We supply patch panels and wall plates to network installers, and they keep asking for a way to join two ready-made patch cords at the panel. We want a passive, unshielded Cat6 keystone coupler with an RJ45 socket at each end.

1. Each socket takes eight-contact plugs to IEC 60603-7. Pin 1 connects to pin 1, and so on to pin 8.
2. Category 6 to 250 MHz: near-end crosstalk loss of at least 54 dB at 100 MHz and 46 dB at 250 MHz.
3. It fits from behind into the keystone hole of our panels, 14.8 x 19.3 mm in sheet 1.5 to 2 mm thick. The visible face is 14.5 x 16.0 mm, within 0.2 mm.
4. It goes in and comes out without tools. One finger frees it, with less than 20 N.
5. Overall it is at most 38 mm long, 20 mm wide and 25 mm high, because neighbours and cable managers are close.
6. A cord pulled with 50 N at either end must not come out, part the body or pull the coupler from the panel.
7. Each path carries 1.5 A at 48 V DC, for power over the cable. Contact resistance is 20 milliohm at most, and the insulation passes 1,000 V AC for a minute.
8. It lasts 750 insertions at each end.
9. It is used indoors and dry, at up to 60 °C, often with plugs left in for years. Plastics meet UL 94 V-0.
10. We need 1,000,000 a year. This is a cheap product sold in bags of many, so cost matters a great deal.
11. The maker is a connector factory that moulds and stamps. Its moulds may have slides, but no collapsing or unscrewing cores. Assembly has to run in straight strokes, with no waiting for anything to cure.

The designer's answer:

The plug, the panel hole and the crosstalk limit are fixed, so I start with those. I measure y back from the front face and z up from the underside of the front nose.

**Getting eight wires across without crosstalk**

The cheapest coupler is eight bronze strips running from one port to the other. It fails on crosstalk. Pair 3-6 straddles pair 4-5 in every plug, and a plug alone gives those pairs a little under 40 dB at 100 MHz, against the 54 dB asked. Something between the ports has to work against that, so I put a small four-layer board there. Plates on its inner layers cancel the capacitive part, and crossed tracks the inductive part.

If both ports have their latch notch down, pin 1 changes sides and all eight tracks must cross. I turn the rear port upside down instead. Each pin then stays on its own side, and only tracks 4 and 5 cross, on purpose.

The board could lie flat along the coupler or stand across it. With one port inverted, the front contacts end at z 11.5 and 9.5 and the rear ones at z 5 and 3, so a flat board lies near one set only. An upright board, 13.8 mm square and 1.6 mm thick, takes both sets straight into its two faces.

**A spring in 17 mm**

Gold contacts want about 1 N each. The crests hang 0.83 to 1.09 mm into the way of the lowest and highest plug blades. I choose phosphor bronze strip 0.3 mm thick, with a proof stress of about 700 MPa.

A strip 0.45 mm wide throughout, 7.7 mm from crest to root, would see 1 x 7.7 / (0.45 x 0.3² / 6) = 1,140 MPa at 1 N. So each contact widens to 1.5 mm at its root. I estimate 1.15 to 1.53 N over the range of blades. The highest gives 1.53 x 7.7 / (1.5 x 0.3² / 6) = 520 MPa.

Length matters as much. For a beam of even stress, stress is deflection x E x thickness / length². The holder should take about a fifth of the 1.09 mm, which leaves 0.87 mm for the beam. A 6 mm beam would then reach 0.87 x 110,000 x 0.3 / 36 = 800 MPa.

Roots 1.5 mm wide do not fit side by side at the plug's 1.02 mm pitch. Odd and even pins therefore run on two levels 2 mm apart, which also lowers their crosstalk. Roots on one level stand 0.54 mm apart.

This sets the length. The crests are at about y 7, the beams take 7.6 mm, the bar that holds them 1.6 mm and half the board 0.8 mm. That makes 17 mm a side and 34 mm in all.

The strip is stamped, bent and plated reel to reel, with hard gold only at the crest. Soldering would take a hot pass for each face of the board. I use press-fit tails instead: an eye 0.9 mm wide with two 0.25 mm legs, squeezed into a 0.8 mm hole.

**Keeping the springs' force off the board**

A holder of PBT with 30% glass is moulded round each row of eight roots. Glass matters because plugs stay in for years at up to 60 °C. Melt fills a 0.8 mm hole in each root and locks it. At an estimated 30 N of press force, that plug of plastic shears over two faces of 0.5 mm², at 30 MPa.

Eight blades lift with up to 8 x 1.53 = 12 N. Two runners reach forward from the holder, past the crests, and lean on the housing's roof, so the board's holes carry little of the moment.

The contact tips need guiding, or a plug could push one into the next groove. Slots 0.56 mm wide at this pitch leave teeth under 0.5 mm thick, which polycarbonate fills badly. The guide is therefore a separate comb of nylon, which flows into them. It is shut in between the front wall and the runners with 0.2 mm of end play, so it never holds the housings apart.

**Splitting the body**

Two long half shells would put a seam across both ports, and the contacts would push a level seam apart while a plug is in. I split the body crosswise at y 17.6 instead. Each half is moulded along the plug's axis with 0.5° of draft. Cores from both ends meet to form the catches for the plug's tab, so no collapsing core is needed. Slides form the gap under the panel latch and the groove behind the ledge.

Both halves are flame-retardant polycarbonate, tough enough for moulded springs. Screws or welding would add a station, so the halves snap. Two arms, 1.17 mm thick and 5.7 mm high, are slit from the front half's side walls. Their 0.6 mm barbs pass under tabs on the rear half and spring into windows. Strain on the way in is 1.5 x 1.17 x 0.58 / 6.1² = 2.7%, once. The board is waisted to 11.2 mm to let the arms bend. Small pips crush against it, so a thick board still lets the rims meet.

**Holding on to the panel**

A fixed ledge hooks under the lower edge of the hole, and a moulded latch snaps past the upper edge. A separate steel spring would also work, but it adds a piece to a cheap product. Ledge and hook stand 2.1 mm in front of four ears, which bear on the back of the panel.

While it swings in, the latch's tip is 19.2 mm from the lower edge (5.1 mm along, 18.5 mm up), so it passes into a 19.3 mm hole. The hook then has to dip 1.08 mm. With an arm 1.05 mm thick and 8.2 mm from root to hook, strain is 1.5 x 1.05 x 1.08 / 8.2² = 2.5%. To free it, a finger moves the tip 1.7 mm, and the roof stops it at about 2 mm.

**Assembly**

1. Mould the holders round their contacts and gauge the crests.
2. Press one row into each face of the board.
3. Slide a comb into each housing.
4. Slide the board with its contacts into the front half.
5. Push on the rear half until it snaps.
6. Test pin map, shorts and proof voltage.

**Check against the brief**

1. Ports: eight contacts at 1.02 mm pitch in each port, which is 11.9 x 6.85 mm. The fit of plugs isn't shown yet, and has to be checked with the standard's gauges. Pin map: to be tested, since it rests on the board's tracks, which are not drawn here.
2. Crosstalk: not met with every plug. I estimate 58 dB at 100 MHz and 47 dB at 250 MHz for the worst pairs with nominal plugs. Plugs at their limits may cost 4 dB, which falls about 3 dB short of the 46. Before release, the board's plates and tracks must be reworked until the worst pairs keep 54 and 46 dB with plugs at either limit, which may cost some return loss. The model does not have this rework yet. First samples need a network analyser.
3. Panel fit: met at nominal sizes, with a 14.5 x 16.0 mm face. The groove is fixed, so a 1.5 mm panel leaves 0.6 mm of end play, and a 2 mm panel 0.1 mm. The latch's tip clears the hole's upper edge by less than 0.1 mm as it swings in, so entry into the tightest holes is to be tested. The hole's tolerance must be asked of the buyer, and the tip lowered to suit.
4. Release: met, at about 8 N on the tip (3 x 2,350 x 0.945 x 1.7 / 11.2³).
5. Size: met, at 34 x 17.4 x 22 mm.
6. Pull of 50 N: to be tested.
   - The plug's catches bear about 50 / (2 x 1.09 x 0.77) = 30 MPa.
   - The barbs bear 50 / (2 x 5.7 x 0.58) = 8 MPa. The pull acts outside the arms' middle and bends them inward a little. A 3° rake on the barbs works against that.
   - The panel hook dips in the same way, and has 0.9 mm of height to spend.
7. Electrical: to be tested. Bronze from crest to board has at most about 0.13 x 10 / 0.135 = 10 milliohm, or 22 mW at 1.5 A.
8. Life of 750 insertions: to be tested on the gold.
9. Heat and flame: all plastics are V-0 grades. Each rating has still to be checked at the thinnest wall, such as the comb's teeth, which thin from 0.46 mm to 0.26 mm at their tips. Loss of contact force over years at 60 °C is to be tested.
10. Cost and volume: not costed. There are 23 pieces, 16 of them contacts off a reel. Piece prices, mould cavities and cycle times for 1,000,000 a year must be worked out before release.
11. Tools and assembly: met, with slides only, and straight strokes with no curing.

Two weak spots remain. A crest that stands 0.1 mm high leaves the lowest blade only about 1.0 N, so every row is gauged. A six-way telephone plug lifts pins 1 and 8 just past their proof stress. I expect them to set by 0.1 mm at most. Both together would leave about 0.9 N, so this stays open: the set alone uses up the margin, so the beams must be reworked until 1 N remains.

design.py (build123d, millimetres) builds the pieces and their assembly, and ends with product, the parts list, where each made piece names the folder of its shop programs. Its other words: joins: how the copies of a body hold; flexible: thin and springy; order: each copy with the way it comes from, and how far; show: about six seconds of the product at work; stands: false if it is held, hung or bolted down; mounted: what a wall, door or bench holds; part_of: the larger machine; limbs: a latch, tab or flap that bends as part of its piece; yearly: how many are made in a year; spec: the ratings, loads, sizes and flows of such a product; tools: tool points with their payload.

FILE: design.py
"""Category 6 keystone RJ45 coupler: two snapped housings round a board with a row of spring contacts on each face."""
from math import radians, tan

from build123d import *


# Housings, holder and contacts share one frame: the port's face at y = 0, the latch-slot side of the nose at z = 0.
NOSE_W, NOSE_H, EDGE_R, FACE_R = 14.5, 16, 0.3, 0.15  # keystone face
LENGTH, SEAM = 34, 17.6
DROP = 1.5  # the rear nose lies this much lower
MID_Y, MID_Z = LENGTH / 2, (NOSE_H - DROP) / 2  # the rear port is the front one turned half round here
REAR_SEAM = LENGTH - SEAM
DRAFT, PLAY, SNUG = 0.5, 0.1, 0.02
SLOPE = tan(radians(DRAFT))

# Band round the joint; its front ears bear on the back of the panel
BAND_W, EAR_H, RAMP_L = 17.4, 1.9, 4.2
FRONT_EAR, REAR_EAR = 9.9, 10.6
TAB_H, TAB_L = 7.7, 3.9
NOTCH_H, NOTCH_MOUTH, NOTCH_END, WINDOW_Y = 6.1, 12.5, 14.4, 11.9

# Keystone latch and ledge, for a hole of 14.8 x 19.3 in a panel of 1.5 to 2
LATCH_W, LATCH_T, LATCH_ROOT, ROOT_R = 9.8, 1.05, 16, 0.6
HOOK_TIP, HOOK_Y, HOOK_H, TIP_T, HOOK_LAND = 4.8, 7.8, 0.9, 0.35, 0.5
LATCH_TOP, HOOK_TIP_Z = 19.4, 18.1
PAD_Y, PAD_H, PAD_RAMP, PAD_TOE = 9.2, 0.6, 0.9, 0.15  # the roof rises under the latch
LEDGE_Y, LEDGE_H, LEDGE_LAND = 5.4, 1.4, 0.8
LATCH_SWING = 10.5  # degrees, until the tip meets the roof

# RJ45 jack, IEC 60603-7
PORT_W, PORT_H, PORT_Z, PORT_Y, LEAD_IN = 11.9, 6.85, 3.3, 6, 0.3  # the drafted port has these sizes at PORT_Y
SLOT_W, NECK_W = 6.3, 4.06
FLOOR, CATCH_Z = 1.05, 1.85  # the floor rises to a full wall at the catches, and they with it
NECK_Z, NECK_RAMP = 0.3, 2.1  # the neck's floor falls away under the plug's tab, so that its shoulders spring fully behind the catches
CATCH_Y, STOP_Y, STOP_Z, STOP_GAP = 2.4, 8.5, 5.7, 7
PINS, PITCH = 8, 1.02
PIN_X = [(n - (PINS - 1) / 2) * PITCH for n in range(PINS)]

# Rooms behind the port
WALL, POCKET_X, POCKET_Y, POCKET_W, POCKET_H = 1.3, 5.2, 4, 1.6, 1
WELL_W, WELL_Z, BAY_W, RAIL_Z, BAY_TOP = 9, 9.5, 12.2, 11.3, 14.8
FACE_WALL = 1.15  # before the comb
ROOM_Y = STOP_Y + WALL

# Hook arms: strips of the front housing's side walls, whose barbs stand in the rear housing's windows
ARM_H, ARM_TIP, ARM_NOSE, BARB_H, BARB_LAND = 5.7, 21.6, 0.8, 0.6, 0.4
RAKE = tan(radians(3))  # of barb and window edge: a pull draws the barb further in
BARB_ROOM = 0.15  # the barb passes the window's edge by this when the rims meet
ARM_ROOT, BARB_Y = SEAM - TAB_L, LENGTH - NOTCH_END + BARB_ROOM + BARB_H * RAKE
ARM_FACE = NOSE_W / 2 + BARB_Y * SLOPE

# Board
BOARD_W, BOARD_H, BOARD_T, BOARD_WAIST, BOARD_R = 13.8, 13.8, 1.6, 11.2, 0.5
HOLE_D = 0.8
PIP_X, PIP_Z, PIP_D, PIP_CRUSH = 6.55, 5, 0.6, 0.04  # crush pips on its seats give way to a thick board
BOARD_Y = MID_Y - BOARD_T / 2

# Contacts: short cantilevers from the board to the plug's blades, odd and even pins on two levels, which keeps their crosstalk low.
# Each widens toward its root for even stress, and stands so far into the way of blades 5.89 to 6.15 high that it presses them with 1 N or more, although the holder gives too
STRIP_T, CONTACT_W, ROOT_W, BEND_R = 0.3, 0.45, 1.5, 1
LEVEL_Z, CREST_Y, CREST_Z = (11.5, 9.5), (7.1, 6.9), 8.4  # of the straight and the stepped contact
BEAM_ANGLE, RAMP_ANGLE, TIP_Y, TIP_W, TIP_L = 25, 25, 2.2, 0.3, 0.4  # the ramp leads the blade in, and its tip rides in the comb
TAPER_Y, ROOT_Y, SHOULDER_Y, ANCHOR_D = 9.1, 14.6, 15.9, 0.8
TAIL_W, TAIL_OUT, EYE_W, EYE_LAND, EYE_LEG, EYE_L, EYE_R = 0.7, 0.8, 0.9, 0.5, 0.25, 1.6, 0.1  # press-fit eye with two even legs, which the hole squeezes
BEAM_SWING = 7.5  # degrees under a seated plug; the beam bends along its length, but is turned about its root
TAIL_Y, EYE_Y, ANCHOR_Y = BOARD_Y + BOARD_T + TAIL_OUT, MID_Y + PLAY, (ROOT_Y + SHOULDER_Y) / 2
CONTACT_WIDTHS = [(TIP_Y, TIP_W), (TIP_Y + TIP_L, CONTACT_W), (TAPER_Y, CONTACT_W), (ROOT_Y, ROOT_W), (SHOULDER_Y, ROOT_W), (SHOULDER_Y, TAIL_W), (BOARD_Y, TAIL_W),
                  (EYE_Y - EYE_LAND / 2, EYE_W), (EYE_Y + EYE_LAND / 2, EYE_W), (EYE_Y + EYE_L / 2, TAIL_W), (TAIL_Y, TIP_W)]
EYE_WIDTHS = [(EYE_Y + length / 2, width - 2 * EYE_LEG) for length, width in ((-EYE_L, TAIL_W), (-EYE_LAND, EYE_W), (EYE_LAND, EYE_W), (EYE_L, TAIL_W))]

# Contact holder: moulded round the roots; its runners lie against the roof over the blades, so the housing takes the springs' force
HOLDER_Y, RUNNER_W, RUNNER_LEAD, APRON_W, APRON_Z = 4.2, 1.3, 0.6, 10, 8.3
HOLDER_W, RUNNER_Z = BAY_W - PLAY, LEVEL_Z[0] - STRIP_T / 2

# Comb: shut in between the front wall and the runners; it keeps the contacts' tips in line with the plug's grooves
COMB_Z, COMB_BACK, COMB_TOP, COMB_SLOT, COMB_MOUTH, COMB_LEAD = 10.3, 0.6, 13.9, 0.56, 0.76, 0.5
COMB_ROOM = 0.2  # its end play, so that combs, holders and board never hold the rims apart
COMB_Y = HOLDER_Y - COMB_ROOM


def block(width, z0, z1, wide_end, narrow_end, at=None, radius=0):
    """A block along y with draft, which has these sizes at y = at (its narrow end if left out)."""
    grow = 2 * SLOPE * abs(wide_end - (narrow_end if at is None else at))
    way = 1 if narrow_end > wide_end else -1
    with BuildPart() as part:
        with BuildSketch(Plane((0, wide_end, (z0 + z1) / 2), x_dir=(1, 0, 0), z_dir=(0, way, 0))) as section:
            Rectangle(width + grow, z1 - z0 + grow)
            if radius:
                fillet(section.vertices(), radius)
        extrude(amount=abs(wide_end - narrow_end), taper=DRAFT)
    return part.part


def about_middle(height):
    """The lower and upper z of what is centred between the two noses."""
    return MID_Z - height / 2, MID_Z + height / 2


def port():
    """The room for the plug: a stepped mouth as deep as the catches, the body's room, and the nose's between two stops."""
    ceiling, grow = PORT_Z + PORT_H, PORT_Y * SLOPE
    with BuildPart() as part:
        with BuildSketch(Plane.XZ):
            with Locations((0, ceiling + grow)):
                for width, foot in ((PORT_W, PORT_Z), (SLOT_W, CATCH_Z), (NECK_W, FLOOR)):
                    Rectangle(width + 2 * grow, ceiling - foot + 2 * grow, align=(Align.CENTER, Align.MAX))
        extrude(amount=-CATCH_Y, taper=DRAFT)
        add(block(PORT_W, PORT_Z, ceiling, CATCH_Y, STOP_Y, at=PORT_Y))
        add(block(PORT_W, STOP_Z, ceiling, STOP_Y, ROOM_Y, at=PORT_Y))
        add(block(STOP_GAP, PORT_Z, ceiling, STOP_Y, ROOM_Y, at=PORT_Y))
    return part.part


def shell(seam, ear, waist_y, waist_h, waist_end):
    """The nose with its port, and its half of the band with four ears round a waist that is open toward the face."""
    low, high = about_middle(waist_h)
    opening, foot = (waist_end - waist_y) * SLOPE, -DROP - seam * SLOPE
    with BuildPart() as part:
        add(block(BAND_W, foot, NOSE_H + seam * SLOPE, seam, ear, at=seam, radius=EDGE_R))
        with BuildSketch(Plane.YZ):
            Polygon((ear, EAR_H), (waist_y, low - opening), (waist_end, low),
                    (waist_end, high), (waist_y, high + opening), (ear, NOSE_H - EAR_H), align=None)
            Polygon((ear, -ear * SLOPE), (ear, foot), (ear + RAMP_L, foot), align=None)  # ramp to the other nose's level
        extrude(amount=BAND_W, both=True, mode=Mode.SUBTRACT)
        add(block(NOSE_W, 0, NOSE_H, seam, 0, radius=EDGE_R))
        add(port(), mode=Mode.SUBTRACT)
        chamfer(part.faces().sort_by(Axis.Y)[0].inner_wires()[0].edges(), LEAD_IN)
        fillet(part.faces().sort_by(Axis.Y)[0].outer_wire().edges(), FACE_R)
        with BuildSketch(Plane.YZ):  # the neck's sloping floor
            Polygon((0, NECK_Z), (NECK_RAMP, FLOOR), (0, FLOOR), align=None)
        extrude(amount=NECK_W / 2, both=True, mode=Mode.SUBTRACT)
    return part.part


def inside(seam):
    """The rooms that open toward the joint."""
    (foot, head), (low, high) = about_middle(BOARD_H + 2 * PLAY), about_middle(NOTCH_H - 2 * PLAY)
    with BuildPart() as part:
        add(block(SLOT_W, FLOOR, PORT_Z + LEAD_IN, seam, CATCH_Y))  # for the plug's latch
        add(block(WELL_W, WELL_Z, RAIL_Z + WALL, seam, FACE_WALL))  # for the contacts, between two rails
        add(block(BAY_W, RAIL_Z, BAY_TOP, seam, FACE_WALL, at=CATCH_Y, radius=EDGE_R))  # for the holder's runners
        add(block(BAY_W, FLOOR, RAIL_Z + WALL, seam, ROOM_Y, at=CATCH_Y, radius=EDGE_R))  # for its apron, and the other port's tails
        with Locations((-POCKET_X, 0, 0), (POCKET_X, 0, 0)):  # keep the walls under the port even
            add(block(POCKET_W, FLOOR, FLOOR + POCKET_H, ROOM_Y, POCKET_Y, at=CATCH_Y, radius=EDGE_R))
        for z0, z1 in ((foot, low), (high, head)):  # seats for the board's corners
            add(block(BOARD_W + 2 * PLAY, z0, z1, seam, BOARD_Y - PLAY))
        with Locations(Plane((0, BOARD_Y - PLAY, MID_Z), x_dir=(1, 0, 0), z_dir=(0, 1, 0))), GridLocations(2 * PIP_X, 2 * PIP_Z, 2, 2):
            Cone(PIP_D / 2, PIP_D / 4, PLAY + PIP_CRUSH, align=(Align.CENTER, Align.CENTER, Align.MIN), mode=Mode.SUBTRACT)
    return part.part


def arm_slits():
    """The slits that free the hook arms; the rear housing's tabs cover them."""
    (low, high), (arm_low, arm_high) = about_middle(TAB_H), about_middle(ARM_H)
    return [block(BAND_W, z0, z1, ARM_TIP, ARM_ROOT, at=SEAM) for z0, z1 in ((low, arm_low), (arm_high, high))]


def arm_channel(height=NOTCH_H, end=WINDOW_Y):
    """The way of the hook arms under the tabs; it breaks out as a window in each notch."""
    return block(2 * (ARM_FACE + SNUG), *about_middle(height), REAR_SEAM + TAB_L, end, at=NOTCH_END)


def latch_bounds():
    """The drafted width of latch and ledge."""
    return block(LATCH_W, -NOSE_H, 2 * NOSE_H, SEAM, 0, at=HOOK_Y)


def latch_and_ledge():
    """The panel catches: a hooked cantilever over the nose, and a fixed ledge under it."""
    roof = lambda y: NOSE_H + y * SLOPE
    top = lambda y: LATCH_TOP - (y - HOOK_Y) * SLOPE
    crest = LATCH_TOP + HOOK_H
    with BuildPart() as part:
        with BuildSketch(Plane.YZ) as side:
            post = [(EDGE_R, NOSE_H), (EDGE_R, NOSE_H - PAD_H), (SEAM, NOSE_H - PAD_H), (SEAM, top(SEAM))]
            hook = [(HOOK_Y, LATCH_TOP), (HOOK_Y, crest), (HOOK_Y - HOOK_LAND, crest - HOOK_LAND * SLOPE), (HOOK_TIP, HOOK_TIP_Z + TIP_T)]
            arm = [(HOOK_TIP, HOOK_TIP_Z), *[(y, top(y) - LATCH_T) for y in (HOOK_Y, LATCH_ROOT)]]
            pad = [(y, roof(y) + rise) for y, rise in ((LATCH_ROOT, PAD_H), (PAD_Y + PAD_RAMP, PAD_H), (PAD_Y, PAD_TOE))]
            Polygon(*post, *hook, *arm, *pad, align=None)
            fillet([v for v in side.vertices() if v.X >= LATCH_ROOT - PLAY and v.Y > NOSE_H + PLAY], ROOT_R)
            Polygon((LEDGE_Y, 0), (HOOK_Y - LEDGE_LAND, -LEDGE_H), (HOOK_Y, -LEDGE_H - LEDGE_LAND * SLOPE), (HOOK_Y, 0), align=None)
        extrude(amount=LATCH_W, both=True)
        add(latch_bounds(), mode=Mode.INTERSECT)
    return part.part


def make_front_housing():
    inner = lambda y: BAY_W / 2 + (y - CATCH_Y) * SLOPE
    with BuildPart() as part:
        add(shell(SEAM, FRONT_EAR, ARM_ROOT - PLAY, TAB_H + 2 * SNUG, SEAM))
        add(latch_and_ledge())
        with BuildSketch(Plane.XY.offset(MID_Z)):  # hook arms
            Polygon((inner(SEAM), SEAM), (NOSE_W / 2 + SEAM * SLOPE, SEAM), (ARM_FACE, BARB_Y), (ARM_FACE + BARB_H, BARB_Y - BARB_H * RAKE),
                    (ARM_FACE + BARB_H - BARB_LAND * SLOPE, BARB_Y + BARB_LAND), (inner(ARM_TIP) + ARM_NOSE, ARM_TIP), (inner(ARM_TIP), ARM_TIP), align=None)
            mirror(about=Plane.YZ)
        extrude(amount=ARM_H / 2 + PLAY, both=True)
        add([inside(SEAM), *arm_slits()], mode=Mode.SUBTRACT)
    return part.part


def make_rear_housing():
    with BuildPart() as part:
        add(block(BAND_W, *about_middle(TAB_H), REAR_SEAM, REAR_SEAM + TAB_L, at=REAR_SEAM))  # tabs: the spigots of the joint
        add(arm_channel(NOSE_H, REAR_SEAM), mode=Mode.SUBTRACT)
        add(shell(REAR_SEAM, REAR_EAR, NOTCH_MOUTH, NOTCH_H + 2 * PLAY, NOTCH_END))
        add([inside(REAR_SEAM), arm_channel()], mode=Mode.SUBTRACT)
        with BuildSketch(Plane.XY.offset(MID_Z)):  # raked edges for the barbs
            edge, outer = ARM_FACE + SNUG, BAND_W / 2
            Polygon((edge, NOTCH_END), (outer, NOTCH_END), (outer, NOTCH_END + (outer - edge) * RAKE), align=None)
            mirror(about=Plane.YZ)
        extrude(amount=NOTCH_H / 2, both=True, mode=Mode.SUBTRACT)
    return part.part


def spine(stepped):
    """The corners (y, z) of a contact's middle line: tail, knee, crest and tip."""
    level, crest = LEVEL_Z[stepped], CREST_Y[stepped]
    return [(TAIL_Y, level), (crest + (level - CREST_Z) / tan(radians(BEAM_ANGLE)), level),
            (crest, CREST_Z), (TIP_Y, CREST_Z + (crest - TIP_Y) * tan(radians(RAMP_ANGLE)))]


def both_flanks(widths):
    """The corners (x, y) of an outline that has these widths along y."""
    return [(way * width / 2, y) for way in (1, -1) for y, width in widths[::way]]


def contact(stepped):
    with BuildPart() as part:
        with BuildSketch(Plane.YZ):
            with BuildLine():
                FilletPolyline(*spine(stepped), radius=BEND_R + STRIP_T / 2)
            trace(line_width=STRIP_T)
        extrude(amount=ROOT_W, both=True)
        with BuildSketch():
            Polygon(*both_flanks(CONTACT_WIDTHS), align=None)
            with Locations((0, ANCHOR_Y)):  # the holder's melt flows through, locks the root and pushes the eye into the board
                Circle(ANCHOR_D / 2, mode=Mode.SUBTRACT)
            with BuildSketch(mode=Mode.SUBTRACT) as eye:
                Polygon(*both_flanks(EYE_WIDTHS), align=None)
                fillet(eye.vertices(), EYE_R)
        extrude(amount=NOSE_H, mode=Mode.INTERSECT)
    return part.part


def make_straight_contact():
    return contact(stepped=False)


def make_stepped_contact():
    return contact(stepped=True)


def contact_row():
    kinds = make_straight_contact(), make_stepped_contact()
    return [Pos(x, 0, 0) * kinds[n % 2] for n, x in enumerate(PIN_X)]


def make_holder():
    with BuildPart() as part:
        with BuildSketch(Plane.XY.offset(RUNNER_Z)):  # a bar with two runners
            with Locations((0, HOLDER_Y)):
                Rectangle(HOLDER_W, BOARD_Y - HOLDER_Y, align=(Align.CENTER, Align.MIN))
                Rectangle(HOLDER_W - 2 * RUNNER_W, ROOT_Y - HOLDER_Y, align=(Align.CENTER, Align.MIN), mode=Mode.SUBTRACT)
        extrude(amount=NOSE_H - RUNNER_Z, taper=DRAFT)
        add(block(HOLDER_W, APRON_Z, BAY_TOP, BOARD_Y, HOLDER_Y, at=CATCH_Y, radius=EDGE_R), mode=Mode.INTERSECT)
        with BuildSketch(Plane.YZ):  # lead-ins for rails and roof
            with Locations((HOLDER_Y, RUNNER_Z), (HOLDER_Y, BAY_TOP)):
                RegularPolygon(RUNNER_LEAD, 4)
        extrude(amount=HOLDER_W, both=True, mode=Mode.SUBTRACT)
        with BuildSketch(Plane.XY.offset(RUNNER_Z)):  # apron for the lower level, narrow enough for the hook arms to bend
            with Locations((0, ROOT_Y)):
                Rectangle(APRON_W, BOARD_Y - ROOT_Y, align=(Align.CENTER, Align.MIN))
        extrude(amount=APRON_Z - RUNNER_Z, taper=DRAFT)
        add(contact_row(), mode=Mode.SUBTRACT)
    return part.part


def make_comb():
    with BuildPart() as part:
        add(block(HOLDER_W, RUNNER_Z, BAY_TOP - SNUG, COMB_Y, FACE_WALL, at=CATCH_Y, radius=EDGE_R))  # on the rails
        add(block(WELL_W - 2 * PLAY, COMB_Z, RAIL_Z + WALL, COMB_Y, FACE_WALL))  # between them
        with BuildSketch(Plane.XY.offset(COMB_TOP)):  # drafted slots with a lead-in
            flank = [(COMB_SLOT / 2, FACE_WALL + COMB_BACK), (COMB_SLOT / 2 + (COMB_Y - FACE_WALL) * SLOPE, COMB_Y - COMB_LEAD), (COMB_MOUTH / 2, COMB_Y)]
            with GridLocations(PITCH, 0, PINS, 1):
                Polygon(*flank, *[(-x, y) for x, y in flank[::-1]], align=None)
        extrude(amount=-COMB_TOP, mode=Mode.SUBTRACT)
    return part.part


def tail_holes(side):
    """The holes of pins 1 to 8 on the board; side is 1 for the front port and -1 for the rear."""
    return [(x, side * (LEVEL_Z[n % 2] - MID_Z)) for n, x in enumerate(PIN_X)]


def make_board():
    with BuildPart() as part:
        with BuildSketch() as outline:
            Rectangle(BOARD_W, BOARD_H)
            with Locations((-BOARD_W / 2, 0), (BOARD_W / 2, 0)):  # room for the hook arms to bend
                RectangleRounded(BOARD_W - BOARD_WAIST, NOTCH_H + 2 * PLAY, BOARD_R, mode=Mode.SUBTRACT)
            fillet([v for v in outline.vertices() if abs(v.Y) > BOARD_H / 2 - PLAY], BOARD_R)
        extrude(amount=BOARD_T)
        with Locations(*tail_holes(1), *tail_holes(-1)):
            Hole(HOLE_D / 2)
    return part.part


LIFT = DROP + SEAM * SLOPE
FRONT = Location((0, 0, LIFT))
REAR = Location((0, LENGTH, LIFT + 2 * MID_Z), (180, 0, 0))

if __name__ == "__main__":
    holder, comb, straight, stepped = make_holder(), make_comb(), make_straight_contact(), make_stepped_contact()
    assembly = Compound(children=[
        FRONT * make_front_housing(),  # Front housing-1
        REAR * make_rear_housing(),  # Rear housing-1
        Location((0, BOARD_Y + BOARD_T, LIFT + MID_Z), (90, 0, 0)) * make_board(),  # Board-1
        *[end * holder for end in (FRONT, REAR)],  # Holder
        *[end * comb for end in (FRONT, REAR)],  # Comb
        *[end * Pos(x, 0, 0) * straight for end in (FRONT, REAR) for x in PIN_X[::2]],  # Straight contact
        *[end * Pos(x, 0, 0) * stepped for end in (FRONT, REAR) for x in PIN_X[1::2]],  # Stepped contact
    ])

ROWS = [[f"{kind} contact-{4 * end + n}" for kind in ("Straight", "Stepped") for n in (1, 2, 3, 4)] for end in (0, 1)]
PIN_ORDER = [1, 3, 5, 7, 2, 4, 6, 8]
BEAM_ROOT = ROOT_Y - 2 * PLAY

product = {
    # Category 6 asks 54 dB of crosstalk loss at 100 MHz and 46 dB at 250 MHz. Worked out with a nominal plug in each port, the worst pairs have 58 and 47 dB. Plugs at their limits may cost 4 dB, which misses the 46, so the board's plates and tracks must still be reworked; first samples must prove it
    "name": "Cat6 keystone RJ45 coupler",
    "yearly": 1000000,
    "pieces": {
        "Front housing": {"folder": "front_housing", "material": "PC V0", "finish": "#404042 plastic"},
        "Rear housing": {"folder": "rear_housing", "material": "PC V0", "finish": "#404042 plastic"},
        "Board": {"folder": "board", "material": "FR4", "finish": "green"},
        "Holder": {"folder": "holder", "material": "PBT-GF30 V0", "finish": "black plastic"},
        "Comb": {"folder": "comb", "material": "PA6 V0", "finish": "black plastic"},  # a piece of its own, since PC would not fill its teeth
        # The contacts' strip is spring-temper C5210, with a proof stress of about 700 MPa
        "Straight contact": {"folder": "straight_contact", "material": "phosphor bronze", "finish": "gold", "flexible": True},
        "Stepped contact": {"folder": "stepped_contact", "material": "phosphor bronze", "finish": "gold", "flexible": True},
    },
    "joins": [
        ["Rear housing-1", "Front housing-1", "snap"],
        *[[holder, spring, "overmould"] for holder, row in zip(("Holder-1", "Holder-2"), ROWS) for spring in row],
        *[[spring, "Board-1", "press"] for row in ROWS for spring in row],
    ],
    "limbs": [  # the latch bends along its whole arm, but is turned about its root
        {"name": "latch", "of": "Front housing-1", "at": [0, LATCH_ROOT - ROOT_R, LIFT + LATCH_TOP - LATCH_T / 2], "axis": [1, 0, 0], "range": [0, LATCH_SWING],
         "box": [[-NOSE_W / 2, 0, HOOK_TIP_Z - 2 * PLAY], [NOSE_W / 2, LATCH_ROOT - ROOT_R, LATCH_TOP + 2 * HOOK_H]]},
        *[{"name": f"{side} beam {pin}", "of": spring, "at": list((end * Pos(PIN_X[pin - 1], BEAM_ROOT, LEVEL_Z[(pin - 1) % 2])).position), "axis": [-1, 0, 0],
           "range": [0, BEAM_SWING], "box": [[-ROOT_W, 0, 0], [ROOT_W, BEAM_ROOT, NOSE_H]]}
          for side, end, row in zip(("front", "rear"), (FRONT, REAR), ROWS) for pin, spring in zip(PIN_ORDER, row)],
    ],

    "order": [
        {"group": "front row", "steps": [{"put": ROWS[0]}, {"put": ["Holder-1"], "from": [0, 0, 1], "travel": 8}]},
        {"group": "rear row", "steps": [{"put": ROWS[1]}, {"put": ["Holder-2"], "from": [0, 0, -1], "travel": 8}]},
        {"group": "insert", "steps": [{"put": ["Board-1"]}, {"put": ["@front row"], "from": [0, -1, 0], "travel": 6}, {"put": ["@rear row"], "from": [0, 1, 0], "travel": 6}]},
        {"group": "rear half", "steps": [{"put": ["Rear housing-1"]}, {"put": ["Comb-2"], "from": [0, -1, 0], "travel": 22}]},
        {"put": ["Front housing-1"]},
        *[{"put": [copy], "from": [0, 1, 0], "travel": 22} for copy in ("Comb-1", "@insert", "@rear half")],
    ],
    "show": [
        {"move": {"latch": LATCH_SWING}, "seconds": 1.5},
        {"move": {"latch": 0}, "seconds": 0.5},
        *[{"move": {f"{side} beam {pin}": lift for pin in PIN_ORDER}, "seconds": 1} for lift in (BEAM_SWING, 0) for side in ("front", "rear")],
    ],
    "stands": False,
    "mounted": ["Front housing-1"],
    "part_of": "patch panel",
    "spec": {
        "mates": [["Front housing-1", "keystone jack"], ["Front housing-1", "RJ45 jack"], ["Rear housing-1", "RJ45 jack"]],
        "swap": {"pull": [0, 1, 0], "grip": "Rear housing-1", "release": "latch", "tools": False},  # it tips off its ledge as it is drawn back
        "amps": {"Straight contact-1": 1.5, "Stepped contact-1": 1.5},  # and so in all sixteen
        "volts": 48,
        "loads": [{"on": "Rear housing-1", "newtons": 50, "way": [0, 1, 0]}, {"on": "Front housing-1", "newtons": 50, "way": [0, -1, 0]}],
        "size": [BAND_W, LENGTH, LIFT + LATCH_TOP + HOOK_H],
        "grams": 6,
    },
}
